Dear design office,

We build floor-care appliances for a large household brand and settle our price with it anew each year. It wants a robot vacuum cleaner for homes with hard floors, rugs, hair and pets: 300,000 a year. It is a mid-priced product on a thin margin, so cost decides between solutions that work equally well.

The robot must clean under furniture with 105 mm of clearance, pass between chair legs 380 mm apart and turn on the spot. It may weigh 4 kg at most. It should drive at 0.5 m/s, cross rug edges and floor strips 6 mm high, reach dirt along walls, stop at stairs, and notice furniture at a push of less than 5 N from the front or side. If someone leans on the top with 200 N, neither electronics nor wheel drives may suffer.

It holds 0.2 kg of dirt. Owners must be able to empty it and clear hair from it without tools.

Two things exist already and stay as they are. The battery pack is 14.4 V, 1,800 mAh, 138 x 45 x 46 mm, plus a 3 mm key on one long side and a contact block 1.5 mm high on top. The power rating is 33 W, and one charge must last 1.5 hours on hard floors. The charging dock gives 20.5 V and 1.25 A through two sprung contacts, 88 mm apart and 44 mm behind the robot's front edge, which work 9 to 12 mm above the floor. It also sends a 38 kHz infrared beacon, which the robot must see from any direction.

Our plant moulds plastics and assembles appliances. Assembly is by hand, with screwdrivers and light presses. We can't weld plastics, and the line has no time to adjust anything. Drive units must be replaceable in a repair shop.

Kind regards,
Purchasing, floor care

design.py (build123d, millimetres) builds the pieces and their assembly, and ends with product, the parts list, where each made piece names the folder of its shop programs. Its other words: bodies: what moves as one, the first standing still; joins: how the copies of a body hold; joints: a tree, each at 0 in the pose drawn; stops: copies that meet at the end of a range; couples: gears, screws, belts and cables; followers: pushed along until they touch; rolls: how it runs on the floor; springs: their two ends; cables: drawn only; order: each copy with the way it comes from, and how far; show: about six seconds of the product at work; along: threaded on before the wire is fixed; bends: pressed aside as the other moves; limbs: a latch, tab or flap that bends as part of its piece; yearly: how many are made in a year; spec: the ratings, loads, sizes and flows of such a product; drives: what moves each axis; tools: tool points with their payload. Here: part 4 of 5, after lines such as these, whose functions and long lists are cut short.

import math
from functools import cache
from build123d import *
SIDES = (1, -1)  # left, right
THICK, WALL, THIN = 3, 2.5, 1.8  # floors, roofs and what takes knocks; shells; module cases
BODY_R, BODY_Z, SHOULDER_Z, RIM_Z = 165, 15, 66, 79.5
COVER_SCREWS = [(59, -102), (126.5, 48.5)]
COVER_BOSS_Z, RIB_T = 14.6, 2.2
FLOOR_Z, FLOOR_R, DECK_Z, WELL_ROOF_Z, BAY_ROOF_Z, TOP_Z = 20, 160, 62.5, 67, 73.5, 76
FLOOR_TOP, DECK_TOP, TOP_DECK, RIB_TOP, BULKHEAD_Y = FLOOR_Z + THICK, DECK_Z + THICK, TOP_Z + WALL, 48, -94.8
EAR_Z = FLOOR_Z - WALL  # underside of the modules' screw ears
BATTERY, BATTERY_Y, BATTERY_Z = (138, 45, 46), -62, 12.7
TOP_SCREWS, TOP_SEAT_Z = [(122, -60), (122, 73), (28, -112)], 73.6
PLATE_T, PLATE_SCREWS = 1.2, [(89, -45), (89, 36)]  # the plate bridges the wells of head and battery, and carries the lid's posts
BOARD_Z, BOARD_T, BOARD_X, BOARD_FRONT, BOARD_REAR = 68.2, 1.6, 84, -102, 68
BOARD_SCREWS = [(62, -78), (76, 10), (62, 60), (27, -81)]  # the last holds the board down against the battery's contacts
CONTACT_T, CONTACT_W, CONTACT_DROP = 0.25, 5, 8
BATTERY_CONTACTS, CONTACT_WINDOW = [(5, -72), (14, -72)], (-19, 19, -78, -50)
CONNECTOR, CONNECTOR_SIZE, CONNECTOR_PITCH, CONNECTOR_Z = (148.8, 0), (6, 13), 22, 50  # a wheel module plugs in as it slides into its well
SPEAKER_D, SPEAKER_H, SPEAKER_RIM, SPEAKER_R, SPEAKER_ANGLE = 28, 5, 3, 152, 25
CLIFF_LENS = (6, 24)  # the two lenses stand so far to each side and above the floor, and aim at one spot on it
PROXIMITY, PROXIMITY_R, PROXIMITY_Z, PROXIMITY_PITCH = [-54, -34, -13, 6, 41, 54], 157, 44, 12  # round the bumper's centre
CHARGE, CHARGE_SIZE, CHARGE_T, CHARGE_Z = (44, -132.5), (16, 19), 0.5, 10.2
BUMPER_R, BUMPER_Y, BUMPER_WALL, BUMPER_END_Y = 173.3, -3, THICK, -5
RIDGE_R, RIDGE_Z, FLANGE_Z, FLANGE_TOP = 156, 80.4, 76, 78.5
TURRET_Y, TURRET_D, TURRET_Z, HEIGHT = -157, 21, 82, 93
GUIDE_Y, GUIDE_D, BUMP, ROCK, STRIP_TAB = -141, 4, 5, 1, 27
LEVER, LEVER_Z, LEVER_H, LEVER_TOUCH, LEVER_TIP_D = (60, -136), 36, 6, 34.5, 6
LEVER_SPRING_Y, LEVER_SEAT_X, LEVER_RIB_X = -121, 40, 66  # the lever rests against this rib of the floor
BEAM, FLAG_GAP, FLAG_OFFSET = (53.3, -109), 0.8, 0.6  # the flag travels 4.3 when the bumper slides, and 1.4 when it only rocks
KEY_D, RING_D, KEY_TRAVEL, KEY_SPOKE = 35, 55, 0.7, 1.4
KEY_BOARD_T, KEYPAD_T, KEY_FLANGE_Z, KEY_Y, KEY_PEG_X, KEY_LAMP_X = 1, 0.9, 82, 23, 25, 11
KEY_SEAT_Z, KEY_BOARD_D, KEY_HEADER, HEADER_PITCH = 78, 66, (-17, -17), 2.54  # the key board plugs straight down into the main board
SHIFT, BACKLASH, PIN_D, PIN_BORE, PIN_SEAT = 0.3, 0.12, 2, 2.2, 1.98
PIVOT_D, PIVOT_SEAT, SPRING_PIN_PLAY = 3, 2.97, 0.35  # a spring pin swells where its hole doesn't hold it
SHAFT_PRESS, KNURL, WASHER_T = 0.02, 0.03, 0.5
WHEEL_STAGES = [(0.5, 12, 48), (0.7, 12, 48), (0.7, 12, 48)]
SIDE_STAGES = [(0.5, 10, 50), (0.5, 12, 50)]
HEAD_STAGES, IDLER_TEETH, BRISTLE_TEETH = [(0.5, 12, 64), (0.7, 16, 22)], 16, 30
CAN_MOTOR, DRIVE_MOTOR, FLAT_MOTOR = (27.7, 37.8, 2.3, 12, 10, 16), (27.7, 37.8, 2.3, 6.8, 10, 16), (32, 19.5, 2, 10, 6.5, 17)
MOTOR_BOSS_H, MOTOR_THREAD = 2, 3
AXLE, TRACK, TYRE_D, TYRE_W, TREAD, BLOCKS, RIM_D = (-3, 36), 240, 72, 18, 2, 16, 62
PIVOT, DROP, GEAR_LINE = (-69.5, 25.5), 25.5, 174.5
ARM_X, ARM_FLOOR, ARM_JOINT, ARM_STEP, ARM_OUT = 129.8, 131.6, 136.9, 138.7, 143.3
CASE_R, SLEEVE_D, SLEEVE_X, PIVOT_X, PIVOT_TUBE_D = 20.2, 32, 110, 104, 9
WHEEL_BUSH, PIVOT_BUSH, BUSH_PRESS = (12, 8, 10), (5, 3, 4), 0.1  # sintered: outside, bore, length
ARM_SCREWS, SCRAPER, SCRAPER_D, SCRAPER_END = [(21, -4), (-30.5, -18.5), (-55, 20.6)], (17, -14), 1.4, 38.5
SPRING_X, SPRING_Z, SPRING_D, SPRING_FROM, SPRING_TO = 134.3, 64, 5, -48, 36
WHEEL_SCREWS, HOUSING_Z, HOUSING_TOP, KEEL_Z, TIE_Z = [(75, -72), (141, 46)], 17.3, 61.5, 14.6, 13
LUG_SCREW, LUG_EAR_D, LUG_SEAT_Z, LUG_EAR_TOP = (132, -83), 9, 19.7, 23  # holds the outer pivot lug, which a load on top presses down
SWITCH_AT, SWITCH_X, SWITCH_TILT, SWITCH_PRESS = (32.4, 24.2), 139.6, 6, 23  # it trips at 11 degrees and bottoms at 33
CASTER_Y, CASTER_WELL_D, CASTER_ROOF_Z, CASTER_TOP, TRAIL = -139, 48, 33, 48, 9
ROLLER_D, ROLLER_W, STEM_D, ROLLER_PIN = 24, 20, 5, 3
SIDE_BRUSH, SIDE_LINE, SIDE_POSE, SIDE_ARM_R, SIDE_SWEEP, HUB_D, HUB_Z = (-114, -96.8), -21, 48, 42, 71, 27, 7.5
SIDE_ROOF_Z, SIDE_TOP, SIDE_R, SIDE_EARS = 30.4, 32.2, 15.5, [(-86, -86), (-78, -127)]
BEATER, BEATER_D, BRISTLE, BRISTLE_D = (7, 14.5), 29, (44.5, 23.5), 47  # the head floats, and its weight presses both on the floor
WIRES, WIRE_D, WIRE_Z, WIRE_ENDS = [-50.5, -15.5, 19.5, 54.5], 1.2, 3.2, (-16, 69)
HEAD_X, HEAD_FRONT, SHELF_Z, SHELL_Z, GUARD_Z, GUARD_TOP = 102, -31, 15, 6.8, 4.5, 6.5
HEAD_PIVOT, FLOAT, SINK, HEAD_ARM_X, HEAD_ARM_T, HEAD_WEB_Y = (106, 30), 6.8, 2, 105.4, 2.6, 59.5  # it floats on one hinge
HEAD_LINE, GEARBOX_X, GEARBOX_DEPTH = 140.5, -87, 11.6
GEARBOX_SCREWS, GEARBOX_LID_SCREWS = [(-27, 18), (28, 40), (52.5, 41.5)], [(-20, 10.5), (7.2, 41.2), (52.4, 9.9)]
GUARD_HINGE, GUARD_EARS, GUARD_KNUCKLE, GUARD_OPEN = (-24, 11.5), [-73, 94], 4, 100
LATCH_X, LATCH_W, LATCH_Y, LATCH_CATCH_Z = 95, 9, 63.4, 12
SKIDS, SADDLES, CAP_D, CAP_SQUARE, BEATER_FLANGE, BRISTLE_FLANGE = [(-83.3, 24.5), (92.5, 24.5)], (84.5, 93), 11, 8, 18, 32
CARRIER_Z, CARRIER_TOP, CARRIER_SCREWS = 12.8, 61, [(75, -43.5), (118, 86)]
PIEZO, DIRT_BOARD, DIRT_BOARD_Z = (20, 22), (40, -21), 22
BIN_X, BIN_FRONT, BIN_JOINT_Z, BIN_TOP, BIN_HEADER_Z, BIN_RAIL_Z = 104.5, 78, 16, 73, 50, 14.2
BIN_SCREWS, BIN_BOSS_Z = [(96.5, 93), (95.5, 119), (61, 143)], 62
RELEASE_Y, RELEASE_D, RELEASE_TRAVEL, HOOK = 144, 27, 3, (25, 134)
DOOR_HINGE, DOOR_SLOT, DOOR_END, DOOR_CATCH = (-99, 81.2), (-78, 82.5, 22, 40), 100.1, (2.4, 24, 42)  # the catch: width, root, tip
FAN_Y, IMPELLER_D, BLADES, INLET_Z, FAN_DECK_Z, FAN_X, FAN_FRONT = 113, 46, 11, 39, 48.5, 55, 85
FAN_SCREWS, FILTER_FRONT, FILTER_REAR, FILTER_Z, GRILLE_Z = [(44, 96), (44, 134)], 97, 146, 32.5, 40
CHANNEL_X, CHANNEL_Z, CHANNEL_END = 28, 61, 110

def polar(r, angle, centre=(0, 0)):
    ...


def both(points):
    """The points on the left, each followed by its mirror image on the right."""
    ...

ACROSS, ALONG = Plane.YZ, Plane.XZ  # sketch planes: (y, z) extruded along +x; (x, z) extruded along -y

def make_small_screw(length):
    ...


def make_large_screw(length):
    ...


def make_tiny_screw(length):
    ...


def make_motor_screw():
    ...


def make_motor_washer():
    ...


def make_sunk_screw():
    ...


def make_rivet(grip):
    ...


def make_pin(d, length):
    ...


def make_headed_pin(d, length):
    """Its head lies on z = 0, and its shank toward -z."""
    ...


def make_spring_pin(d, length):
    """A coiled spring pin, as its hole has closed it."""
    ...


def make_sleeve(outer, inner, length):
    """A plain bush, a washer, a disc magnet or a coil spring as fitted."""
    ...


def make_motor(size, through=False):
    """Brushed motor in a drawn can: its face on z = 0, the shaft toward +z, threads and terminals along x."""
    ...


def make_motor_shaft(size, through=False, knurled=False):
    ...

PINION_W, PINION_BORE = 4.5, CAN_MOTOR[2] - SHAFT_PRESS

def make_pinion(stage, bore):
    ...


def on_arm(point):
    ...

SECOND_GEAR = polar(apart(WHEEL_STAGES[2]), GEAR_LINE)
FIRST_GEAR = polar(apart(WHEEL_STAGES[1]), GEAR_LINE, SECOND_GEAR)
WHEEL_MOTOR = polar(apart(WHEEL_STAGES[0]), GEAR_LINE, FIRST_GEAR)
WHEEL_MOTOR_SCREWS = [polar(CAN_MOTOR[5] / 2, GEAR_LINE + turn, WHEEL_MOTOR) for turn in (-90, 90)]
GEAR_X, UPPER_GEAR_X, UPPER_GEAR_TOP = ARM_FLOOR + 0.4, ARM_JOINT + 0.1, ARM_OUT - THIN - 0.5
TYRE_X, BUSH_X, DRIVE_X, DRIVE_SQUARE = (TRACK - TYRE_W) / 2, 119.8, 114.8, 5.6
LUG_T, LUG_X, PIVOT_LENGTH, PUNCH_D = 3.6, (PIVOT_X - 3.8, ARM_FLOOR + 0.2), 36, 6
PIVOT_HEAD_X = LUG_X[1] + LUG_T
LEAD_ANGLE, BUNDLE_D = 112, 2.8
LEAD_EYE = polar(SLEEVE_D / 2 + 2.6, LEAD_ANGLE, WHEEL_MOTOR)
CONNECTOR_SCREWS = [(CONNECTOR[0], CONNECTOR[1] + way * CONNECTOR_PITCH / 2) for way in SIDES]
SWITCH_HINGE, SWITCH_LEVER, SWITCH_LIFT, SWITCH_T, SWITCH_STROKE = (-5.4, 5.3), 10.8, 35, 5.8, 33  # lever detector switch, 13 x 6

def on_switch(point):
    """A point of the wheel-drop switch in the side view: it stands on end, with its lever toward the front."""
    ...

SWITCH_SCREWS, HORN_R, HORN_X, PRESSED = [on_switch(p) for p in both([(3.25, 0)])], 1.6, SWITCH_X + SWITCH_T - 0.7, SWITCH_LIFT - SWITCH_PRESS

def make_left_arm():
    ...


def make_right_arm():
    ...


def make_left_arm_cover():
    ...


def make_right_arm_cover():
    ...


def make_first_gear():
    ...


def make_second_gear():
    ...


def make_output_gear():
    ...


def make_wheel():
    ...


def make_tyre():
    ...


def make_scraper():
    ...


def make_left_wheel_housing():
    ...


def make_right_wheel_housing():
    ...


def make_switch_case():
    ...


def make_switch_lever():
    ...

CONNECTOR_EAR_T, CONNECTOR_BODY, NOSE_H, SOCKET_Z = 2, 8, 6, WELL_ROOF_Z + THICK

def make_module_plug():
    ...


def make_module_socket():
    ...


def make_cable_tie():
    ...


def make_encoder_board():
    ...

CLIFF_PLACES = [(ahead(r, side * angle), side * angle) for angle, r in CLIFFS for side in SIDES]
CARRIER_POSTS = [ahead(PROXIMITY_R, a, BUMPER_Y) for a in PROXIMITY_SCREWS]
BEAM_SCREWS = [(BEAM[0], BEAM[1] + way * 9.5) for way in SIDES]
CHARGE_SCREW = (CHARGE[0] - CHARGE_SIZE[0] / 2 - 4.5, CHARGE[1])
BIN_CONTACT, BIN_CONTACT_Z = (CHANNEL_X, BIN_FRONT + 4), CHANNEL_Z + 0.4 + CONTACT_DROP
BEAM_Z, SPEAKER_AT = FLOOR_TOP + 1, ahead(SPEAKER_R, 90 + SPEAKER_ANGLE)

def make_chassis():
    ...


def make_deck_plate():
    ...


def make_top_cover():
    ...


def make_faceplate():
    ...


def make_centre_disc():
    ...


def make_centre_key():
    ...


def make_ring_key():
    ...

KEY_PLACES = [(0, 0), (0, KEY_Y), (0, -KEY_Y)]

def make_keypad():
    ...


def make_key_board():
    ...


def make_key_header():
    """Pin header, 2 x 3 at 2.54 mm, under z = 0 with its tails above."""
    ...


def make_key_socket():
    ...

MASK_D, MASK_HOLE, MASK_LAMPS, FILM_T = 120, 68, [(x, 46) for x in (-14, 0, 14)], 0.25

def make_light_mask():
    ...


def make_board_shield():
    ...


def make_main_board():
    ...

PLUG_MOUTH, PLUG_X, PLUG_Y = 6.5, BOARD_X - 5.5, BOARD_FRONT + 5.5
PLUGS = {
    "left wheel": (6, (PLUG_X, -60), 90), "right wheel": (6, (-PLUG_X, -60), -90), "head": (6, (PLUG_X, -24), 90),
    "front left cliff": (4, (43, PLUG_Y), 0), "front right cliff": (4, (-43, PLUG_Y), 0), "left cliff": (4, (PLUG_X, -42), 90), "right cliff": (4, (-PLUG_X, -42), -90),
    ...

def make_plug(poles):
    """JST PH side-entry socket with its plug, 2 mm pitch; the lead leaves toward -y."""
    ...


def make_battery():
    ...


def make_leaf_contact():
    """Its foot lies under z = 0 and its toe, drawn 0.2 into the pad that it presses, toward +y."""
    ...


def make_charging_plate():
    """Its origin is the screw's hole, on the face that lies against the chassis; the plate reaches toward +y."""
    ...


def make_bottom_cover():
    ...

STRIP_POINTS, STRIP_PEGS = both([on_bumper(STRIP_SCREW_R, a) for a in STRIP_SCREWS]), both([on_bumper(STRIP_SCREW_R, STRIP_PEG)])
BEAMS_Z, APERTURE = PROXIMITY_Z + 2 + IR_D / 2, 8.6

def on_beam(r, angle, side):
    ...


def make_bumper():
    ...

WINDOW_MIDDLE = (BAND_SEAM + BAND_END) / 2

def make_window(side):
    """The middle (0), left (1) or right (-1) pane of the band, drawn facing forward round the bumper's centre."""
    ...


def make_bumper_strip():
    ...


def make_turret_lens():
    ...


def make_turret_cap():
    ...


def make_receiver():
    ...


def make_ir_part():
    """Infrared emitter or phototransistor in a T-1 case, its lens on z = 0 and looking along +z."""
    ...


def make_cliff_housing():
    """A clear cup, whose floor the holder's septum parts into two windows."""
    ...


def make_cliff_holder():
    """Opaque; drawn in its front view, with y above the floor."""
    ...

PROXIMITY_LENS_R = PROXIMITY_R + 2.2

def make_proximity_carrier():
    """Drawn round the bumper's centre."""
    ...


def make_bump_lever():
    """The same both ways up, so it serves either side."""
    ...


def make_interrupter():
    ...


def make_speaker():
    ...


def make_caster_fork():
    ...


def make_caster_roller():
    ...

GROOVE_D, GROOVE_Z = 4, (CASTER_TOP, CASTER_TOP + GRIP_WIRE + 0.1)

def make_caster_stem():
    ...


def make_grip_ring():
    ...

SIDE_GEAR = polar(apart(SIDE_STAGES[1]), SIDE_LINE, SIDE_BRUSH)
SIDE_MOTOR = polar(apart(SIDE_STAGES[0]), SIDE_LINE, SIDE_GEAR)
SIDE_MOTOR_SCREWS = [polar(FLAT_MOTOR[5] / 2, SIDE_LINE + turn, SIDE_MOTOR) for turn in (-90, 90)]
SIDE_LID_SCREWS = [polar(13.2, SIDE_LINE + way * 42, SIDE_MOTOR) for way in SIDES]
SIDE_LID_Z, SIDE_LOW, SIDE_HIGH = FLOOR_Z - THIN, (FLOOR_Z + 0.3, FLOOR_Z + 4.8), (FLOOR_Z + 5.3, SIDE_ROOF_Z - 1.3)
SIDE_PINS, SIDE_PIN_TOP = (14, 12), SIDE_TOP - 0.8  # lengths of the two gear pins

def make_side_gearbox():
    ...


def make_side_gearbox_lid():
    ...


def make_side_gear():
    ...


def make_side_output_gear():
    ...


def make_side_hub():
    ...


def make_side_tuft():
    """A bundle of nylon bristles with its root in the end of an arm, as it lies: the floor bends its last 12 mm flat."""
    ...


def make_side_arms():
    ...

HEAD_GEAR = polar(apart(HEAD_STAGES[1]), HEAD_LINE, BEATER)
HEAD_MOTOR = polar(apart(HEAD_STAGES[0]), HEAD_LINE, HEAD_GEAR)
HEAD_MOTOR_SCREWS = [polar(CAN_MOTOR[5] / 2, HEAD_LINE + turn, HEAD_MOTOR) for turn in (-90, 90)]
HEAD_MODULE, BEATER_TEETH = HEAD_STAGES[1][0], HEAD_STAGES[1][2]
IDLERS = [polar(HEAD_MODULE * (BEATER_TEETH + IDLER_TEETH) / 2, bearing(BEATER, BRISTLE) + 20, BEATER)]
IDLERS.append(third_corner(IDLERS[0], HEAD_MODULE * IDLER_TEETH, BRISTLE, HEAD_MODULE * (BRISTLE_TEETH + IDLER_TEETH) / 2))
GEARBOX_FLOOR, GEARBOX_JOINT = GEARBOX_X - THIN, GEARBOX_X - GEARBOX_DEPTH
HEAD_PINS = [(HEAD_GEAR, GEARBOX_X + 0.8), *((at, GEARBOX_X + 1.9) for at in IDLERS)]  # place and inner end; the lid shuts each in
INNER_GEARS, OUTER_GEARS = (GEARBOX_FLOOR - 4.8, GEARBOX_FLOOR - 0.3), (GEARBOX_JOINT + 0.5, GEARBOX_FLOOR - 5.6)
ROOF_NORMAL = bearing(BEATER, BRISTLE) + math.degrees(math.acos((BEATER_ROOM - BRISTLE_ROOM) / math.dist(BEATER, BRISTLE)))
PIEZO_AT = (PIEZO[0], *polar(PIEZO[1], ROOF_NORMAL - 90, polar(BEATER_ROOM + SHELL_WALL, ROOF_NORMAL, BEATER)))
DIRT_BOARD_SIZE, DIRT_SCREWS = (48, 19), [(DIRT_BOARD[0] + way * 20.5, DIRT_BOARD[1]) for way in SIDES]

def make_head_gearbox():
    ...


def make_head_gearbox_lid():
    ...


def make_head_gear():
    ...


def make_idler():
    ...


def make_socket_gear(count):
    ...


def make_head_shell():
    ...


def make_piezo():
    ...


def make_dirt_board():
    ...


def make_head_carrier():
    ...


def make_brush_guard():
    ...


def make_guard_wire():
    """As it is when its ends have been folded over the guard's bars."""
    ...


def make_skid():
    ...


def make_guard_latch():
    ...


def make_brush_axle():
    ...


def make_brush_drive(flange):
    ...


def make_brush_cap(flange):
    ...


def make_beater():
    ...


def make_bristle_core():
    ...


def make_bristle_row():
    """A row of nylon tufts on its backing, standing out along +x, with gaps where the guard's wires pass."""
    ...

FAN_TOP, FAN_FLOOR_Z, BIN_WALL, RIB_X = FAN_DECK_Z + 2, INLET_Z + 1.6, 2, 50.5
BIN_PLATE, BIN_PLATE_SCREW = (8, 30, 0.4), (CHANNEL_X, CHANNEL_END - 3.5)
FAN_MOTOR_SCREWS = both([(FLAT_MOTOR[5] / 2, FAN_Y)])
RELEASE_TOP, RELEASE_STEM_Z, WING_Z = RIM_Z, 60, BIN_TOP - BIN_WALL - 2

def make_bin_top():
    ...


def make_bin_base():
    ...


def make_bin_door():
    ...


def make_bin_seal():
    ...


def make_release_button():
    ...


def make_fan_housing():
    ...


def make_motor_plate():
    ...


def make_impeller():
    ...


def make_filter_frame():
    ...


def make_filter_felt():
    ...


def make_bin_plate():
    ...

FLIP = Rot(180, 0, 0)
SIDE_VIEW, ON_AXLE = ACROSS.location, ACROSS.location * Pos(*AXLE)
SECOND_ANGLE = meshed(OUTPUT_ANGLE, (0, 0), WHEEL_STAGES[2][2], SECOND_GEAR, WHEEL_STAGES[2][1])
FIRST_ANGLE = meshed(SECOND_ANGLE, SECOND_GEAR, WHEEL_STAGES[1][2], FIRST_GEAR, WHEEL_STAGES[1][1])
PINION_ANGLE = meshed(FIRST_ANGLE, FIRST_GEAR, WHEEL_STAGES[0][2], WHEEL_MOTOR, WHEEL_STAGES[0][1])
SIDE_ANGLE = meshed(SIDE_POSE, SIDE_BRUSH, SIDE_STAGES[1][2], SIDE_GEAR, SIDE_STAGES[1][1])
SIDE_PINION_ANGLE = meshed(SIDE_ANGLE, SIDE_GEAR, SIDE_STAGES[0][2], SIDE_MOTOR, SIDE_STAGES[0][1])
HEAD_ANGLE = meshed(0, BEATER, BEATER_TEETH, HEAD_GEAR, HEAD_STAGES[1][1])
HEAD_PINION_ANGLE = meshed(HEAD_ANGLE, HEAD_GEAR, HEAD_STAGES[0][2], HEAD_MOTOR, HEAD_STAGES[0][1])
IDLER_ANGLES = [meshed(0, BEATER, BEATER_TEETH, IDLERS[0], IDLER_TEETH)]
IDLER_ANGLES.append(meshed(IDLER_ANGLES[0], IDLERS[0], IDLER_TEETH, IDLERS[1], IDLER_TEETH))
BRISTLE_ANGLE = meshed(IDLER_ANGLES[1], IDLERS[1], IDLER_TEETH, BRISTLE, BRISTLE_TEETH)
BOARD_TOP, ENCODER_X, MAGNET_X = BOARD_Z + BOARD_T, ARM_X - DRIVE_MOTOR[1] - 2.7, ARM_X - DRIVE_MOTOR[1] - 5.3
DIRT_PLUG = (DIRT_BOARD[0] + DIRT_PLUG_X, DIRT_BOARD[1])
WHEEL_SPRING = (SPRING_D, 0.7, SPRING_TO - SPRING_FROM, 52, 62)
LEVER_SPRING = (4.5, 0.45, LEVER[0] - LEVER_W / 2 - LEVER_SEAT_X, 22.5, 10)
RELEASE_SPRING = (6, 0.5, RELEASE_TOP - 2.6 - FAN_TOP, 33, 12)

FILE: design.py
def put(point, z=0, angle=0, flip=False):
    return Location((*point, z), angle) * (FLIP if flip else Pos())


def in_arm(side, point=(0, 0), x=0, angle=0, inward=False):
    """A place in a wheel module; on the right, pieces are turned over."""
    return ON_AXLE * put(point, side * x, angle, (side < 0) != inward)


def in_head(point=(0, 0), x=0, angle=0, flip=False):
    return SIDE_VIEW * put(point, x, angle, flip)


def switch_place(side):
    return Plane((SWITCH_X + SWITCH_T if side > 0 else -SWITCH_X, *SWITCH_AT), (0, *polar(1, -90 - SWITCH_TILT)), (-1, 0, 0)).location


def toward(start, way):
    return Plane(start, z_dir=way).location


def cliff_lenses(side):
    x, z = side * CLIFF_LENS[0], CLIFF_LENS[1]
    return [put(p, 0, a) * Plane((x, 0, z), (z, 0, -x), (-x, 0, -z)).location for p, a in CLIFF_PLACES]


def proximity_lenses(side):
    return [put(on_beam(PROXIMITY_LENS_R, a, side), BEAMS_Z, a) * Rot(90, 0, 0) for a in PROXIMITY]


def make_spring(spring):
    return make_sleeve(spring[0], spring[0] - 2 * spring[1], spring[2])


def copies(piece, places):
    return [place * piece for place in places]


def spots(points, z, flip=False):
    return [put(p, z, flip=flip) for p in points]


def plug_places(poles):
    return [put(at, BOARD_TOP, angle) for count, at, angle in PLUGS.values() if count == poles]


def on_washers(places):
    return [place * Pos(0, 0, WASHER_T) for place in places]


if __name__ == "__main__":
    HOME = Location()
    WHEEL_MOTOR_SEATS = [in_arm(side, p, ARM_FLOOR) for side in SIDES for p in WHEEL_MOTOR_SCREWS]
    SIDE_MOTOR_SEATS, HEAD_MOTOR_SEATS = spots(SIDE_MOTOR_SCREWS, SIDE_ROOF_Z, True), [in_head(p, GEARBOX_FLOOR, 0, True) for p in HEAD_MOTOR_SCREWS]
    assembly = Compound(children=[
        HOME * make_chassis(),  # Chassis-1
        Pos(0, 0, DECK_TOP) * make_deck_plate(),  # Deck plate-1
        *copies(make_small_screw(6.5), spots(both(PLATE_SCREWS), DECK_TOP + PLATE_T)),  # Plate screw
        Pos(0, 0, BOARD_Z) * make_main_board(),  # Main board-1
        *copies(make_small_screw(6.5), spots(both(BOARD_SCREWS), BOARD_TOP)),  # Board screw
        *copies(make_plug(2), plug_places(2)),  # Two-pole plug
        *copies(make_plug(4), plug_places(4)),  # Four-pole plug
        *copies(make_plug(6), [*plug_places(6), put(DIRT_PLUG, DIRT_BOARD_Z + BOARD_T, 90)]),  # Six-pole plug
        *copies(make_plug(9), plug_places(9)),  # Nine-pole plug
        put(KEY_HEADER, BOARD_TOP) * make_key_socket(),  # Key socket-1
        *copies(make_leaf_contact(), spots(both(BATTERY_CONTACTS), BOARD_Z) + spots(both([BIN_CONTACT]), BIN_CONTACT_Z)),  # Leaf contact
        *copies(make_rivet(BOARD_T + CONTACT_T), spots(both(BATTERY_CONTACTS), BOARD_TOP)),  # Contact rivet
        *copies(make_small_screw(6.5), spots(both([BIN_CONTACT]), BIN_CONTACT_Z - CONTACT_T, True)),  # Contact screw
        *copies(make_module_socket(), spots(both([CONNECTOR]), SOCKET_Z)),  # Module socket
        *copies(make_small_screw(6.5), spots(both(CONNECTOR_SCREWS), SOCKET_Z + CONNECTOR_EAR_T)),  # Socket screw
        Pos(0, BATTERY_Y, BATTERY_Z) * make_battery(),  # Battery-1
        *copies(make_charging_plate(), [put((side * CHARGE_SCREW[0], CHARGE_SCREW[1]), FLOOR_Z, -90 * side) for side in SIDES]),  # Charging plate
        *copies(make_small_screw(6.5), spots(both([CHARGE_SCREW]), FLOOR_Z - CHARGE_T, True)),  # Charging plate screw
        put(SPEAKER_AT, FLOOR_TOP + SPEAKER_D / 2, 90 + SPEAKER_ANGLE) * Rot(90, 0, 0) * Pos(0, 0, SPEAKER_RIM / 2 + 0.4) * make_speaker(),  # Speaker-1
        *copies(make_cliff_housing(), [put(p, 0, a) for p, a in CLIFF_PLACES]),  # Cliff housing
        *copies(make_cliff_holder(), [put(p, 0, a) * Rot(90, 0, 0) for p, a in CLIFF_PLACES]),  # Cliff holder
        *copies(make_ir_part(), cliff_lenses(1)),  # Cliff emitter
        *copies(make_ir_part(), cliff_lenses(-1)),  # Cliff sensor
        put((0, BUMPER_Y), PROXIMITY_Z) * make_proximity_carrier(),  # Proximity carrier-1
        *copies(make_ir_part(), proximity_lenses(1)),  # Proximity emitter
        *copies(make_ir_part(), proximity_lenses(-1)),  # Proximity sensor
        *copies(make_small_screw(6.5), spots(CARRIER_POSTS, PROXIMITY_Z + 2)),  # Proximity screw
        *copies(make_bump_lever(), [put(p, LEVER_Z) * Rot(0, turn, 0) for p, turn in zip(both([LEVER]), (0, 180))]),  # Bump lever
        *copies(make_sleeve(7, 3.2, 0.5), spots(both([LEVER]), LEVER_Z + LEVER_H / 2 + 0.2)),  # Lever washer
        *copies(make_large_screw(9.5), spots(both([LEVER]), LEVER_Z + LEVER_H / 2 + 0.7)),  # Lever screw
        *copies(make_spring(LEVER_SPRING), [toward((side * LEVER_SEAT_X, LEVER_SPRING_Y, LEVER_Z), (side, 0, 0)) for side in SIDES]),  # Lever spring
        *copies(make_interrupter(), spots(both([BEAM]), BEAM_Z)),  # Bump sensor
        *copies(make_small_screw(6.5), spots(both(BEAM_SCREWS), BEAM_Z + 2)),  # Sensor screw

        HOME * make_top_cover(),  # Top cover-1
        Pos(0, 0, TOP_Z - FILM_T) * make_board_shield(),  # Board shield-1
        *copies(make_large_screw(9.5), spots(both(TOP_SCREWS), TOP_SEAT_Z + THIN)),  # Top screw
        Pos(0, 0, KEY_SEAT_Z) * make_key_board(),  # Key board-1
        put(KEY_HEADER, KEY_SEAT_Z) * make_key_header(),  # Key header-1
        Pos(0, 0, KEY_SEAT_Z + KEY_BOARD_T) * make_keypad(),  # Keypad-1
        Pos(0, 0, TOP_DECK) * make_light_mask(),  # Light mask-1
        HOME * make_centre_key(),  # Centre key-1
        *copies(make_ring_key(), [Rot(0, 0, a) for a in (0, 180)]),  # Ring key
        HOME * make_centre_disc(),  # Centre disc-1
        HOME * make_faceplate(),  # Faceplate-1
        HOME * make_bottom_cover(),  # Bottom cover-1
        *copies(make_large_screw(9.5), spots(both(COVER_SCREWS), COVER_BOSS_Z - 1.6, True)),  # Cover screw

        HOME * make_bumper(),  # Bumper-1
        put((0, BUMPER_Y)) * make_window(0),  # Middle window-1
        put((0, BUMPER_Y), 0, WINDOW_MIDDLE) * make_window(1),  # Left window-1
        put((0, BUMPER_Y), 0, -WINDOW_MIDDLE) * make_window(-1),  # Right window-1
        HOME * make_bumper_strip(),  # Bumper strip-1
        *copies(make_small_screw(6.5), spots(STRIP_POINTS, BODY_Z + 2, True)),  # Strip screw

        put((0, TURRET_Y), FLANGE_Z - 0.1) * make_receiver(),  # Dock receiver-1
        put((0, TURRET_Y)) * make_turret_lens(),  # Turret lens-1
        put((0, TURRET_Y)) * make_turret_cap(),  # Turret cap-1

        put((0, CASTER_Y)) * make_caster_stem(),  # Caster stem-1
        put((0, CASTER_Y), sum(GROOVE_Z) / 2) * make_grip_ring(),  # Caster ring-1
        put((0, CASTER_Y)) * make_caster_fork(),  # Caster fork-1
        in_head((CASTER_Y + TRAIL, ROLLER_D / 2)) * make_caster_roller(),  # Caster roller-1
        in_head((CASTER_Y + TRAIL, ROLLER_D / 2), -13) * make_pin(ROLLER_PIN, 26),  # Caster axle-1

        HOME * make_left_wheel_housing(),  # Left wheel housing-1
        HOME * make_right_wheel_housing(),  # Right wheel housing-1
        *copies(make_large_screw(9.5), spots(both(WHEEL_SCREWS), HOUSING_Z, True) + spots(both([LUG_SCREW]), LUG_SEAT_Z, True)),  # Module screw
        ON_AXLE * make_left_arm(),  # Left arm-1
        ON_AXLE * make_right_arm(),  # Right arm-1
        ON_AXLE * make_left_arm_cover(),  # Left arm cover-1
        ON_AXLE * make_right_arm_cover(),  # Right arm cover-1
        *copies(make_small_screw(6.5), [in_arm(side, p, ARM_STEP) for side in SIDES for p in ARM_SCREWS]),  # Arm screw
        *copies(make_headed_pin(PIVOT_D, PIVOT_LENGTH), [in_arm(side, on_arm(PIVOT), PIVOT_HEAD_X) for side in SIDES]),  # Arm pivot
        *copies(make_sleeve(PIVOT_BUSH[0], PIVOT_BUSH[1] + 0.03, PIVOT_BUSH[2]), [in_arm(side, on_arm(PIVOT), x) for side in SIDES for x in (PIVOT_X, ARM_FLOOR - PIVOT_BUSH[2])]),  # Pivot bush
        *copies(make_motor(DRIVE_MOTOR, True), [in_arm(side, WHEEL_MOTOR, ARM_X, GEAR_LINE + 90) for side in SIDES]),  # Wheel motor
        *copies(make_motor_shaft(DRIVE_MOTOR, True), [in_arm(side, WHEEL_MOTOR, ARM_X) for side in SIDES]),  # Wheel motor shaft
        *copies(make_motor_washer(), WHEEL_MOTOR_SEATS + SIDE_MOTOR_SEATS + HEAD_MOTOR_SEATS),  # Motor washer
        *copies(make_motor_screw(), on_washers(WHEEL_MOTOR_SEATS)),  # Wheel motor screw
        *copies(make_encoder_board(), [in_arm(side, WHEEL_MOTOR, ENCODER_X, GEAR_LINE + 90, True) for side in SIDES]),  # Encoder board
        *copies(make_cable_tie(), [in_arm(side, LEAD_EYE, ARM_X, LEAD_ANGLE + 90, True) for side in SIDES]),  # Cable tie
        *copies(make_sleeve(12, PINION_BORE, 2.5), [in_arm(side, WHEEL_MOTOR, MAGNET_X, 0, True) for side in SIDES]),  # Encoder magnet
        *copies(make_pinion(WHEEL_STAGES[0], PINION_BORE), [*(in_arm(side, WHEEL_MOTOR, GEAR_X + 0.1, PINION_ANGLE) for side in SIDES), in_head(HEAD_MOTOR, OUTER_GEARS[0] + 0.1, HEAD_PINION_ANGLE)]),  # Pinion
        *copies(make_pin(PIN_D, 14), [in_arm(side, FIRST_GEAR, ARM_X) for side in SIDES]),  # First gear pin
        *copies(make_pin(PIN_D, 16), [in_arm(side, SECOND_GEAR, ARM_X - 2.2) for side in SIDES]),  # Second gear pin
        *copies(make_first_gear(), [in_arm(side, FIRST_GEAR, 0, FIRST_ANGLE) for side in SIDES]),  # First gear
        *copies(make_second_gear(), [in_arm(side, SECOND_GEAR, 0, SECOND_ANGLE) for side in SIDES]),  # Second gear
        *copies(make_output_gear(), [in_arm(side) for side in SIDES]),  # Output gear
        *copies(make_sleeve(*WHEEL_BUSH), [in_arm(side, x=BUSH_X) for side in SIDES]),  # Wheel bush
        *copies(make_wheel(), [in_arm(side) for side in SIDES]),  # Wheel
        *copies(make_tyre(), [in_arm(side, x=TRACK / 2) for side in SIDES]),  # Tyre
        *copies(make_large_screw(9.5), [in_arm(side, x=DRIVE_X - 1.6, inward=True) for side in SIDES]),  # Wheel screw
        *copies(make_scraper(), [ON_AXLE * put(SCRAPER, 0, 0, side < 0) * Pos(-SCRAPER[0], -SCRAPER[1]) for side in SIDES]),  # Scraper wire
        *copies(make_spring(WHEEL_SPRING), [toward((side * SPRING_X, SPRING_FROM, SPRING_Z), (0, 1, 0)) for side in SIDES]),  # Wheel spring
        *copies(make_switch_case(), [switch_place(side) for side in SIDES]),  # Drop switch
        *copies(make_switch_lever(), [switch_place(side) * put(SWITCH_HINGE, 0, SWITCH_LIFT) for side in SIDES]),  # Drop switch lever
        *copies(make_tiny_screw(9.5), [in_head(p, side * SWITCH_X, 0, side > 0) for side in SIDES for p in SWITCH_SCREWS]),  # Switch screw
        *copies(make_module_plug(), spots(both([CONNECTOR]), CONNECTOR_Z)),  # Module plug
        *copies(make_small_screw(6.5), spots(both(CONNECTOR_SCREWS), CONNECTOR_Z + CONNECTOR_EAR_T)),  # Plug screw

        HOME * make_side_gearbox(),  # Side gearbox-1
        HOME * make_side_gearbox_lid(),  # Side gearbox lid-1
        *copies(make_small_screw(6.5), spots(SIDE_LID_SCREWS + SIDE_EARS, SIDE_LID_Z, True)),  # Side drive screw
        put(SIDE_MOTOR, SIDE_TOP, SIDE_LINE + 90, True) * make_motor(FLAT_MOTOR),  # Side motor-1
        put(SIDE_MOTOR, SIDE_TOP, 0, True) * make_motor_shaft(FLAT_MOTOR, knurled=True),  # Side motor shaft-1
        *copies(make_motor_screw(), on_washers(SIDE_MOTOR_SEATS)),  # Side motor screw
        put(SIDE_MOTOR, SIDE_HIGH[0] - 0.2, SIDE_PINION_ANGLE) * make_pinion(SIDE_STAGES[0], FLAT_MOTOR[2]),  # Side pinion-1
        put(SIDE_GEAR, SIDE_PIN_TOP, flip=True) * make_pin(PIN_D, SIDE_PINS[0]),  # Side gear pin-1
        put(SIDE_BRUSH, SIDE_PIN_TOP, flip=True) * make_pin(PIN_D, SIDE_PINS[1]),  # Side output pin-1
        put(SIDE_GEAR, 0, SIDE_ANGLE) * make_side_gear(),  # Side gear-1
        put(SIDE_BRUSH, 0, SIDE_POSE) * make_side_output_gear(),  # Side output gear-1
        put(SIDE_BRUSH, 0, SIDE_POSE) * make_side_hub(),  # Side brush hub-1
        put(SIDE_BRUSH, 0, SIDE_POSE) * make_side_arms(),  # Side brush arms-1
        *copies(make_side_tuft(), [put(SIDE_BRUSH, 0, SIDE_POSE + 120 * k) for k in range(3)]),  # Side brush tuft

        HOME * make_head_carrier(),  # Head carrier-1
        *copies(make_large_screw(9.5), spots(both(CARRIER_SCREWS), EAR_Z, True)),  # Carrier screw
        HOME * make_head_shell(),  # Head shell-1
        *copies(make_spring_pin(PIVOT_D, 6), [in_head(HEAD_PIVOT, side * (HEAD_ARM_X - 0.4), 0, side < 0) for side in SIDES]),  # Head pivot
        SIDE_VIEW * make_head_gearbox(),  # Head gearbox-1
        SIDE_VIEW * make_head_gearbox_lid(),  # Head gearbox lid-1
        *copies(make_small_screw(6.5), [*(in_head(p, GEARBOX_JOINT - THIN, 0, True) for p in GEARBOX_LID_SCREWS), *(in_head(p, GEARBOX_FLOOR, 0, True) for p in GEARBOX_SCREWS)]),  # Gearbox screw
        in_head(HEAD_MOTOR, GEARBOX_X, HEAD_LINE + 90, True) * make_motor(CAN_MOTOR),  # Brush motor-1
        in_head(HEAD_MOTOR, GEARBOX_X, 0, True) * make_motor_shaft(CAN_MOTOR),  # Brush motor shaft-1
        *copies(make_motor_screw(), on_washers(HEAD_MOTOR_SEATS)),  # Brush motor screw
        *copies(make_pin(PIN_D, 14), [in_head(at, end, 0, True) for at, end in HEAD_PINS]),  # Head gear pin
        in_head(HEAD_GEAR, 0, HEAD_ANGLE) * make_head_gear(),  # Head gear-1
        *copies(make_idler(), [in_head(p, 0, a) for p, a in zip(IDLERS, IDLER_ANGLES)]),  # Idler gear
        in_head(BEATER) * make_socket_gear(BEATER_TEETH),  # Beater gear-1
        in_head(BRISTLE, 0, BRISTLE_ANGLE) * make_socket_gear(BRISTLE_TEETH),  # Bristle gear-1
        *copies(make_brush_axle(), [in_head(BEATER), in_head(BRISTLE, 0, BRISTLE_ANGLE)]),  # Brush axle
        in_head(BEATER) * make_beater(),  # Beater-1
        in_head(BEATER) * make_brush_drive(BEATER_FLANGE),  # Beater drive end-1
        in_head(BEATER) * make_brush_cap(BEATER_FLANGE),  # Beater cap-1
        in_head(BRISTLE, 0, BRISTLE_ANGLE) * make_bristle_core(),  # Bristle core-1
        *copies(make_bristle_row(), [in_head(BRISTLE, 0, BRISTLE_ANGLE + 45 + 90 * k) for k in range(4)]),  # Bristle row
        in_head(BRISTLE, 0, BRISTLE_ANGLE) * make_brush_drive(BRISTLE_FLANGE),  # Bristle drive end-1
        in_head(BRISTLE) * make_brush_cap(BRISTLE_FLANGE),  # Bristle cap-1
        Pos(*PIEZO_AT) * Rot(ROOF_NORMAL - 90, 0, 0) * make_piezo(),  # Dirt sensor-1
        put(DIRT_BOARD, DIRT_BOARD_Z) * make_dirt_board(),  # Dirt board-1
        *copies(make_small_screw(6.5), spots(DIRT_SCREWS, DIRT_BOARD_Z + BOARD_T)),  # Dirt board screw
        HOME * make_brush_guard(),  # Brush guard-1
        *copies(make_spring_pin(PIN_D, 8), [in_head(GUARD_HINGE, x - 4) for x in GUARD_EARS]),  # Guard pin
        *copies(make_guard_wire(), [Pos(x, 0, 0) for x in WIRES]),  # Guard wire
        *copies(make_skid(), spots(SKIDS, GUARD_Z + 0.6)),  # Guard skid
        *copies(make_guard_latch(), [in_head(x=side * LATCH_X) for side in SIDES]),  # Guard latch

        HOME * make_bin_top(),  # Bin top-1
        HOME * make_bin_base(),  # Bin base-1
        *copies(make_small_screw(9.5), spots(both(BIN_SCREWS), BIN_BOSS_Z - THIN, True)),  # Bin screw
        HOME * make_bin_door(),  # Bin door-1
        Pos(0, DOOR_HINGE[1] - 1, 0) * ALONG.location * make_bin_seal(),  # Bin seal-1
        HOME * make_release_button(),  # Release button-1
        put((0, RELEASE_Y), FAN_TOP) * make_spring(RELEASE_SPRING),  # Release spring-1
        *copies(make_bin_plate(), spots(both([BIN_PLATE_SCREW]), CHANNEL_Z)),  # Bin contact
        *copies(make_small_screw(6.5), spots(both([BIN_PLATE_SCREW]), CHANNEL_Z + BIN_PLATE[2])),  # Bin contact screw
        HOME * make_fan_housing(),  # Fan housing-1
        HOME * make_motor_plate(),  # Motor plate-1
        *copies(make_small_screw(9.5), spots(both(FAN_SCREWS), FAN_DECK_Z - 2, True)),  # Fan screw
        put((0, FAN_Y), FAN_TOP, 0, True) * make_motor(FLAT_MOTOR),  # Fan motor-1
        put((0, FAN_Y), FAN_TOP, 0, True) * make_motor_shaft(FLAT_MOTOR, knurled=True),  # Fan motor shaft-1
        *copies(make_sunk_screw(), spots(FAN_MOTOR_SCREWS, FAN_DECK_Z, True)),  # Fan motor screw
        put((0, FAN_Y)) * make_impeller(),  # Impeller-1
        HOME * make_filter_frame(),  # Filter frame-1
        Pos(0, 0, FILTER_Z + THIN) * make_filter_felt(),  # Filter felt-1
    ])


# ---- Product


def made(name, material, finish, **words):
    return {name: {"folder": name.lower().replace(" ", "_"), "material": material, "finish": finish, **words}}


def all_made(names, material, finish, **words):
    return {name: entry for one in names.split(", ") for name, entry in made(one, material, finish, **words).items()}


def bought(names, what, **words):
    return {name: {"bought": what, **words} for name in names.split(", ")}


def motor(name, size, rating, grams):
    threads = [{"male": False, "d": 2.5, "pitch": 0.45, "from": [x, 0, 0], "to": [x, 0, -MOTOR_THREAD]} for x, _ in both([(size[5] / 2, 0)])]
    return {**bought(name, rating, finish="zinc steel", material="steel", grams=grams, threads=threads), **bought(f"{name} shaft", rating, finish="steel", material="steel")}


def each(name, *numbers):
    return [f"{name}-{k}" for k in numbers]


def run(name, last, first=1):
    return each(name, *range(first, last + 1))


def one(names, k=1):
    return [f"{name}-{k}" for name in names.split(", ")]


def hinge(name, on, at, axis, **words):
    return {"name": name, "type": "hinge", "on": on, "moves": name, "at": list(at), "axis": list(axis), **words}


def slide(name, on, at, axis, travel, **words):
    return {**hinge(name, on, at, axis, **words), "type": "slide", "range": [0, travel]}


def mesh(follows, drive, turns, *between):
    return {"follows": follows, "drive": drive, "ratio": -turns, "between": list(between)}


def step(what, way=None, travel=30, **words):
    return {"put": what if isinstance(what, list) else [what], **({"from": list(way), "travel": travel} if way else {}), **words}


def group(name, first, *steps):
    return {"group": name, "steps": [step(first), *steps]}


def cable(d, colour, *points, body="chassis"):
    """A lead through points; a body's name before a point says that it and those after it move with that body."""
    through = []
    for point in points:
        if isinstance(point, str):
            body = point
        else:
            through.append((body, Vector(point)))
    ways = [((b[1] - p[1]).normalized() + (p[1] - a[1]).normalized() if a is not p and b is not p else b[1] - a[1]).normalized() for a, p, b in zip([through[0], *through], through, [*through[1:], through[-1]])]
    return {"d": d, "finish": f"{colour} plastic", "through": [[name, [round(v, 2) for v in at], [round(v, 2) for v in way]] for (name, at), way in zip(through, ways)]}


def from_plug(name, pole=0):
    """The first two points of a lead, so many millimetres beside the plug's middle."""
    _, at, angle = PLUGS[name]
    return [(*polar(PLUG_MOUTH + reach, angle - 90, polar(pole, angle, at)), LEAD_Z) for reach in (0, 4)]


def on_side(side, *points):
    return [p if isinstance(p, str) else (side * p[0], *p[1:]) for p in points]


X, Y, UP, DOWN = (1, 0, 0), (0, 1, 0), (0, 0, 1), (0, 0, -1)
RIGHT, FRONT = (-1, 0, 0), (0, -1, 0)
HANDS = [("left", 1, 1), ("right", -1, 2)]  # name, side, number of its copies
POM, BLACK, GREY, BLUE, YELLOW, WHITE = "acetal (POM)", "#232325 plastic", "#9b9c9f plastic", "#2c5fb0 plastic", "#f2bd12 plastic", "#ecebe4 plastic"
LEAD_Z, FINE_LEAD, LEAD, CORD = BOARD_TOP + 2.8, 0.8, 1.2, 2
BIN_OUT, FILTER_OUT, DOOR_OPEN, LATCH_FLEX, CATCH_FLEX = 300, 80, 119, 10, 4
PLUG_SIZES = [("Two", 2), ("Four", 4), ("Six", 6), ("Nine", 9)]

PIECES = {
    **all_made("Chassis, Top cover, Bottom cover, Bumper, Bumper strip, Turret cap, Bin top, Head carrier, Proximity carrier, Cliff holder, Guard skid", "ABS", BLACK),
    **all_made("Left arm, Right arm, Left arm cover, Right arm cover, Wheel, Fan housing, Motor plate, Impeller", "ABS", "#303238 plastic"),
    **made("Faceplate", "ABS", "#45464d glossy plastic"),
    **all_made("Centre disc, Centre key, Ring key", "PC", "#5a5b61 glossy plastic"),
    **all_made("Middle window, Left window, Right window, Turret lens", "PC", "#18181a glossy plastic"),  # dyed to pass infrared
    **all_made("Bin base, Bin door, Cliff housing", "PC", "clear smoked grey"),
    **all_made("Head shell, Brush guard, Bristle core", "ABS", GREY),
    **all_made("Head gearbox, Head gearbox lid", "PA6", GREY),
    **all_made("Left wheel housing, Right wheel housing", "ABS", BLUE),
    **all_made("Side gearbox, Side gearbox lid", "PA6", BLUE),
    **made("Filter frame", "PP", BLUE),
    **made("Side brush hub", "ABS", YELLOW),
    **all_made("Beater cap, Bristle cap", POM, YELLOW),
    **made("Guard latch", POM, YELLOW, flexible=True),
    **all_made("First gear, Second gear, Output gear, Side gear, Side output gear, Head gear, Idler gear, Beater gear, Bristle gear", POM, WHITE),
    **all_made("Bump lever, Caster fork, Caster roller, Beater drive end, Bristle drive end", POM, BLACK),
    **made("Release button", POM, "#45464d plastic"),
    **made("Tyre", "TPE", "#34373d rubber"),
    **made("Beater", "TPE", "#55555a rubber"),
    **made("Side brush arms", "TPE", WHITE),
    **made("Keypad", "silicone", WHITE),
    **made("Bin seal", "foam", "dark grey foam"),
    **made("Filter felt", "felt", "white felt"),
    **all_made("Light mask, Board shield", "PET", BLACK),
    **made("Deck plate", "galvanised steel DX51D", "zinc steel"),
    **made("Leaf contact", "phosphor bronze", "nickel", flexible=True),
    **all_made("Charging plate, Bin contact", "brass C260", "nickel"),
    **all_made("Pinion, Side pinion", "brass C360", "brass"),
    **made("Caster stem", "cold-heading steel C10C", "zinc steel"),
    **all_made("Scraper wire, Brush axle", "stainless steel 304", "stainless steel"),
    **made("Guard wire", "stainless steel 304", "stainless steel", set=True),
    **all_made("Wheel spring, Lever spring, Release spring", "spring steel", "steel"),
    **all_made("Main board, Key board, Encoder board, Dirt board", "FR4", "green plastic"),
    **bought("Switch screw", "TAPPING 1.6x9.5"),
    **bought("Contact screw, Bin contact screw, Socket screw, Plug screw", "TAPPING 2.2x6.5"),
    **bought("Plate screw, Board screw, Charging plate screw, Proximity screw, Sensor screw, Arm screw, Side drive screw, Gearbox screw, Dirt board screw", "TAPPING 2.2x6.5"),
    **bought("Strip screw", "TAPPING 2.2x6.5", finish="blackened steel"),
    **bought("Bin screw, Fan screw", "TAPPING 2.2x9.5"),
    **bought("Lever screw, Top screw, Module screw, Wheel screw, Carrier screw", "TAPPING 2.9x9.5"),
    **bought("Cover screw", "TAPPING 2.9x9.5", finish="blackened steel"),
    **bought("Wheel motor screw, Side motor screw, Brush motor screw", "ISO7045 M2.5x5"), **bought("Motor washer", "DIN137 M2.5"), **bought("Fan motor screw", "ISO10642 M2.5x5"),
    **bought("Lever washer", "ISO7089 M3"),
    **bought("Contact rivet", "RIVET 2.5x1.85", material="brass", finish="brass"),
    **bought("Caster ring", "caster stem grip ring for a 5 mm stem, wire 0.6", material="spring steel", finish="steel", grams=0.03, flexible=True),
    **bought("Caster axle", "knurled pin 3 x 26", material="steel", finish="zinc steel", grams=1.4),
    **bought("Arm pivot", "headed knurled pin 3 x 36", material="steel", finish="zinc steel", grams=2.1),
    **bought("Head pivot", "coiled spring pin ISO 8751 3 x 6", material="spring steel", finish="steel", grams=0.2),
    **bought("Guard pin", "coiled spring pin ISO 8751 2 x 8", material="spring steel", finish="steel", grams=0.1),
    **bought("Side output pin", "ISO2338 2x12"), **bought("First gear pin, Side gear pin, Head gear pin", "ISO2338 2x14"), **bought("Second gear pin", "ISO2338 2x16"),
    **bought("Wheel bush", "sintered bronze bush 8 x 12 x 10", material="sintered bronze", finish="bronze", grams=4.2),
    **bought("Pivot bush", "sintered bronze bush 3 x 5 x 4", material="sintered bronze", finish="bronze", grams=0.3),
    **motor("Wheel motor", DRIVE_MOTOR, "small brushed DC motor 385 with shafts cut to order at both ends, 12 V, 9500 rpm", 75),
    **motor("Brush motor", CAN_MOTOR, "DC motor of size 385 with a 12 mm shaft, 12 V, 9500 rpm", 75),
    **motor("Side motor", FLAT_MOTOR, "flat DC motor 32 mm with knurled shaft, 12 V 3 W, 8300 rpm", 45),
    **motor("Fan motor", FLAT_MOTOR, "flat DC motor 32 mm with knurled shaft, 12 V 7 W, 12000 rpm", 45),
    **bought("Encoder magnet", "plastic-bonded encoder magnet 12 x 2.5 for a 2.3 shaft, 8 poles", material="nylon with ferrite", finish="black", grams=1),
    **bought("Cable tie", "cable tie 2.5 x 100", material="PA6", finish=WHITE, grams=0.1),
    **bought("Drop switch", "lever detector switch with long overtravel, 13 x 6, 0.1 A", finish="black plastic", grams=0.7),
    **bought("Drop switch lever", "lever detector switch with long overtravel, 13 x 6, 0.1 A", finish="stainless steel", grams=0.1),
    **bought("Cliff emitter, Proximity emitter", "infrared LED 3 mm SFH 4341, 940 nm, half angle 11 degrees, run at 1.3 V 0.05 W", finish="#3b4058 glossy plastic", grams=0.15),
    **bought("Cliff sensor, Proximity sensor", "infrared phototransistor 3 mm SFH 309 FA with daylight filter, half angle 12 degrees", finish="black plastic", grams=0.15),
    **bought("Bump sensor", "slotted photo-interrupter with mounting ears", finish="black plastic", grams=1),
    **bought("Dock receiver", "infrared receiver 38 kHz, 5 mm case", finish="black plastic", grams=0.3),
    **bought("Dirt sensor", "piezo disc 20 mm", finish="brass", grams=1),
    **bought("Speaker", "voice speaker 28 mm, 8 ohm, 0.5 W", finish="zinc steel", grams=6),
    **bought("Battery", "lithium-ion battery pack 14.4 V 1800 mAh, keyed, with protection and thermistor", finish="#3f9a4a plastic", grams=260),
    **{f"{word}-pole plug": {"bought": f"JST PH socket and plug, {poles} poles, 2 A", "finish": WHITE, "grams": poles / 5} for word, poles in PLUG_SIZES},
    **bought("Key header", "pin header 2 x 3, pitch 2.54", finish="black plastic", grams=0.3), **bought("Key socket", "low socket 2 x 3, pitch 2.54, surface mount", finish="black plastic", grams=0.3),
    **bought("Module plug", "blind-mate plug with floating contacts, 8 poles, 3 A", finish="black plastic", grams=1.5),
    **bought("Module socket", "blind-mate socket, 8 poles, 3 A", finish="black plastic", grams=1.8),
    **bought("Side brush tuft", "tuft of nylon bristles", material="nylon bristle", finish="#d9d9d6 plastic", grams=0.2),
    **bought("Bristle row", "strip brush, nylon bristles", material="nylon bristle", finish="black plastic", grams=4),
}

WHEEL_BODIES = {body: members for hand, _, k in HANDS for body, members in {
    f"{hand} arm": [*one(f"{hand.title()} arm, {hand.title()} arm cover"), *one("Wheel motor, Encoder board, Cable tie, First gear pin, Second gear pin, Wheel bush, Scraper wire", k), *run("Pivot bush", 2 * k, 2 * k - 1), *run("Arm screw", 3 * k, 3 * k - 2), *run("Wheel motor screw", 2 * k, 2 * k - 1), *run("Motor washer", 2 * k, 2 * k - 1)],
    f"{hand} wheel": one("Output gear, Wheel, Tyre, Wheel screw", k),
    f"{hand} second gear": one("Second gear", k),
    f"{hand} first gear": one("First gear", k),
    f"{hand} rotor": one("Wheel motor shaft, Pinion, Encoder magnet", k),
    f"{hand} drop lever": one("Drop switch lever", k),
    f"{hand} bump lever": one("Bump lever", k),
}.items()}

DIRT_SOCKET = f"Six-pole plug-{len(plug_places(6)) + 1}"

BODIES = {
    "chassis": ["Chassis-1"],
    **WHEEL_BODIES,
    "bumper": [*one("Bumper, Middle window, Left window, Right window, Bumper strip, Dock receiver, Turret lens, Turret cap"), *run("Strip screw", 10)],
    "clean key": ["Centre key-1"], "dock key": ["Ring key-1"], "spot key": ["Ring key-2"],
    "caster": one("Caster stem, Caster ring, Caster fork, Caster axle"),
    "roller": ["Caster roller-1"],
    "side brush": [*one("Side output gear, Side brush hub, Side brush arms"), *run("Side brush tuft", 3)],
    "side gear": ["Side gear-1"],
    "side rotor": one("Side motor shaft, Side pinion"),
    "head": [*one("Head shell, Head gearbox, Head gearbox lid, Brush motor, Beater cap, Bristle cap, Dirt sensor, Dirt board"), DIRT_SOCKET, *run("Motor washer", 8, 7), *run("Head pivot", 2), *run("Gearbox screw", 6), *run("Brush motor screw", 2), *run("Head gear pin", 3), *run("Dirt board screw", 2), *run("Guard pin", 2)],
    "beater": one("Beater, Beater gear, Beater drive end, Brush axle"),
    "bristle brush": [*one("Bristle core, Bristle gear, Bristle drive end"), "Brush axle-2", *run("Bristle row", 4)],
    "first idler": ["Idler gear-1"], "second idler": ["Idler gear-2"], "head gear": ["Head gear-1"],
    "brush rotor": ["Brush motor shaft-1", "Pinion-3"],
    "guard": ["Brush guard-1", *run("Guard wire", 4), *run("Guard skid", 2), *run("Guard latch", 2)],
    "bin": [*one("Bin top, Bin base, Release spring, Fan housing, Motor plate, Fan motor"), *run("Fan motor screw", 2), *run("Bin screw", 6), *run("Bin contact", 2), *run("Bin contact screw", 2), *run("Fan screw", 4)],
    "door": one("Bin door, Bin seal"),
    "filter": one("Filter frame, Filter felt"),
    "release": ["Release button-1"],
    "fan": one("Fan motor shaft, Impeller"),
}


def joined_to(base, how, members):
    return [[member, base, how] for member in members]


ALL_PLUGS = [name for word, poles in PLUG_SIZES for name in run(f"{word}-pole plug", len(plug_places(poles)))]
PROXIMITY_PARTS = run("Proximity emitter", len(PROXIMITY)) + run("Proximity sensor", len(PROXIMITY))
JOINS = [
    *joined_to("Main board-1", "solder", [*ALL_PLUGS, "Key socket-1", *run("Leaf contact", 4)]), [DIRT_SOCKET, "Dirt board-1", "solder"], ["Key header-1", "Key board-1", "solder"],
    *joined_to("Chassis-1", "snap", run("Cliff housing", 4)),
    ["Speaker-1", "Chassis-1", "glue"],
    *([f"Cliff holder-{k}", f"Cliff housing-{k}", "glue"] for k in range(1, 5)),
    *(join for k in range(1, 5) for join in joined_to(f"Cliff holder-{k}", "press", one("Cliff emitter, Cliff sensor", k))),
    *joined_to("Proximity carrier-1", "press", PROXIMITY_PARTS),
    *joined_to("Top cover-1", "glue", one("Board shield, Light mask")),  # self-adhesive
    ["Faceplate-1", "Top cover-1", "snap"],
    *joined_to("Bumper-1", "glue", one("Middle window, Left window, Right window, Turret lens, Dock receiver")),
    ["Turret cap-1", "Turret lens-1", "glue"],
    *joined_to("Caster fork-1", "press", one("Caster stem, Caster axle")), ["Caster ring-1", "Caster stem-1", "snap"],
    *(join for hand, _, k in HANDS for join in (
        [f"Arm pivot-{k}", f"{hand.title()} wheel housing-1", "press"],
        *joined_to(f"{hand.title()} arm-1", "press", one("First gear pin, Second gear pin, Wheel bush", k) + run("Pivot bush", 2 * k, 2 * k - 1)),  # each gear pin is shut in between case and lid
        *joined_to(f"Wheel motor shaft-{k}", "press", one("Pinion, Encoder magnet", k)),
        [f"Encoder board-{k}", f"Wheel motor-{k}", "solder"], [f"Tyre-{k}", f"Wheel-{k}", "snap"])),
    ["Side pinion-1", "Side motor shaft-1", "press"], ["Side brush hub-1", "Side output gear-1", "snap"],
    *joined_to("Side gearbox-1", "press", one("Side gear pin, Side output pin")),
    *(["Side brush arms-1", insert, "overmould"] for insert in ("Side brush hub-1", *run("Side brush tuft", 3))),
    *joined_to("Head shell-1", "press", run("Head pivot", 2) + run("Guard pin", 2)), ["Dirt sensor-1", "Head shell-1", "glue"],
    *joined_to("Head gearbox-1", "press", run("Head gear pin", 3)), ["Pinion-3", "Brush motor shaft-1", "press"],
    ["Beater-1", "Brush axle-1", "overmould"], ["Beater drive end-1", "Brush axle-1", "press"],
    ["Bristle core-1", "Brush axle-2", "overmould"], ["Bristle drive end-1", "Brush axle-2", "press"],
    *joined_to("Bristle core-1", "glue", run("Bristle row", 4)),
    *joined_to("Brush guard-1", "stake", run("Guard wire", 4)),
    *joined_to("Brush guard-1", "snap", run("Guard latch", 2)), *joined_to("Brush guard-1", "glue", run("Guard skid", 2)),
    ["Bin seal-1", "Bin door-1", "glue"], ["Impeller-1", "Fan motor shaft-1", "press"], ["Filter frame-1", "Filter felt-1", "overmould"],
]


def by_axle(side, point, x):
    return side * x, AXLE[0] + point[0], AXLE[1] + point[1]


BIN_FREE = {"release": RELEASE_TRAVEL, "bin": BIN_OUT}
JOINTS = [
    *(joint for hand, side, k in HANDS for joint in (
        hinge(f"{hand} arm", "chassis", (side * TRACK / 2, *PIVOT), RIGHT, range=[0, DROP], lifted=True),
        hinge(f"{hand} wheel", f"{hand} arm", by_axle(side, (0, 0), TRACK / 2), X),
        *(hinge(f"{hand} {name}", f"{hand} arm", by_axle(side, at, GEAR_X), X) for name, at in (("second gear", SECOND_GEAR), ("first gear", FIRST_GEAR), ("rotor", WHEEL_MOTOR))),
        hinge(f"{hand} drop lever", "chassis", (side * (SWITCH_X + SWITCH_T / 2), *on_switch(SWITCH_HINGE)), X, range=[0, SWITCH_STROKE]),
        hinge(f"{hand} bump lever", "chassis", (side * LEVER[0], LEVER[1], LEVER_Z), (0, 0, side), range=[0, 12]))),
    {**hinge("bumper", "chassis", (0, GUIDE_Y, FLANGE_Z - 1), Y), "type": "turn-slide", "about": list(UP), "range": {"slide": [0, BUMP], "turn": [-ROCK, ROCK]}},
    *(slide(name, "chassis", (*at, KEY_FLANGE_Z), DOWN, KEY_TRAVEL) for name, at in zip(("clean key", "dock key", "spot key"), KEY_PLACES)),
    hinge("caster", "chassis", (0, CASTER_Y, CASTER_ROOF_Z), UP),  # it also pulls out over its grip ring, for cleaning
    hinge("roller", "caster", (0, CASTER_Y + TRAIL, ROLLER_D / 2), X),
    *(hinge(name, "chassis", (*at, FLOOR_Z), UP) for name, at in (("side brush", SIDE_BRUSH), ("side gear", SIDE_GEAR), ("side rotor", SIDE_MOTOR))),
    hinge("head", "chassis", (0, *HEAD_PIVOT), RIGHT, range=[-SINK, FLOAT], holds_by="load", lifted=True),  # it rests on the floor by its brushes
    *(hinge(name, "head", (0, *at), X) for name, at in (("beater", BEATER), ("bristle brush", BRISTLE))),  # they also tilt out of their sockets when the guard is open
    *(hinge(name, "head", (GEARBOX_FLOOR, *at), X) for name, at in (("first idler", IDLERS[0]), ("second idler", IDLERS[1]), ("head gear", HEAD_GEAR), ("brush rotor", HEAD_MOTOR))),
    hinge("guard", "head", (0, *GUARD_HINGE), RIGHT, range=[0, GUARD_OPEN], lifted=True, after={"left latch": LATCH_FLEX, "right latch": LATCH_FLEX}, holds_by=["Guard latch-1", "Head shell-1"]),
    slide("bin", "chassis", (0, BIN_FRONT, BIN_RAIL_Z), Y, BIN_OUT, comes_out=True, after={"release": RELEASE_TRAVEL}, holds_by=["Release button-1", "Chassis-1"]),
    slide("release", "bin", (0, RELEASE_Y, RELEASE_TOP), DOWN, RELEASE_TRAVEL),
    hinge("door", "bin", (*DOOR_HINGE, BIN_RAIL_Z), DOWN, range=[0, DOOR_OPEN], after={**BIN_FREE, "door catch": CATCH_FLEX}, holds_by=["Bin door-1", "Bin top-1"]),
    slide("filter", "bin", (0, FAN_Y, FILTER_Z), FRONT, FILTER_OUT, comes_out=True, after={**BIN_FREE, "door catch": CATCH_FLEX, "door": DOOR_OPEN}, holds_by=["Filter frame-1", "Bin door-1"]),
    hinge("fan", "bin", (0, FAN_Y, FAN_DECK_Z), UP),
]

STOPS = [{"joint": joint, "at": at, "between": one(between)} for joint, at, between in (
    *(stop for hand, _, _ in HANDS for stop in ((f"{hand} arm", 0, f"{hand.title()} arm cover, Chassis"), (f"{hand} arm", DROP, f"{hand.title()} arm cover, {hand.title()} wheel housing"))),
    ("bumper.slide", 0, "Bumper, Top cover"), ("bumper.slide", BUMP, "Bumper, Chassis"),
    ("head", -SINK, "Head shell, Head carrier"), ("head", FLOAT, "Head shell, Chassis"),
    ("guard", 0, "Brush guard, Head shell"), ("guard", GUARD_OPEN, "Brush guard, Head shell"),
    ("bin", 0, "Bin base, Head carrier"), ("door", 0, "Bin door, Bin base"), ("door", DOOR_OPEN, "Bin door, Bin top"), ("filter", 0, "Filter frame, Fan housing"),
    ("release", 0, "Release button, Bin top"), ("release", RELEASE_TRAVEL, "Release button, Motor plate"),
    ("clean key", 0, "Centre key, Centre disc"), ("clean key", KEY_TRAVEL, "Centre key, Keypad"))]
STOPS += [{"joint": joint, "at": at, "between": [f"Ring key-{k}", other]} for k, joint in ((1, "dock key"), (2, "spot key")) for at, other in ((0, "Centre disc-1"), (KEY_TRAVEL, "Keypad-1"))]
STOPS += [{"joint": f"{hand} bump lever", "at": 0, "between": [f"Bump lever-{k}", "Chassis-1"]} for hand, _, k in HANDS]
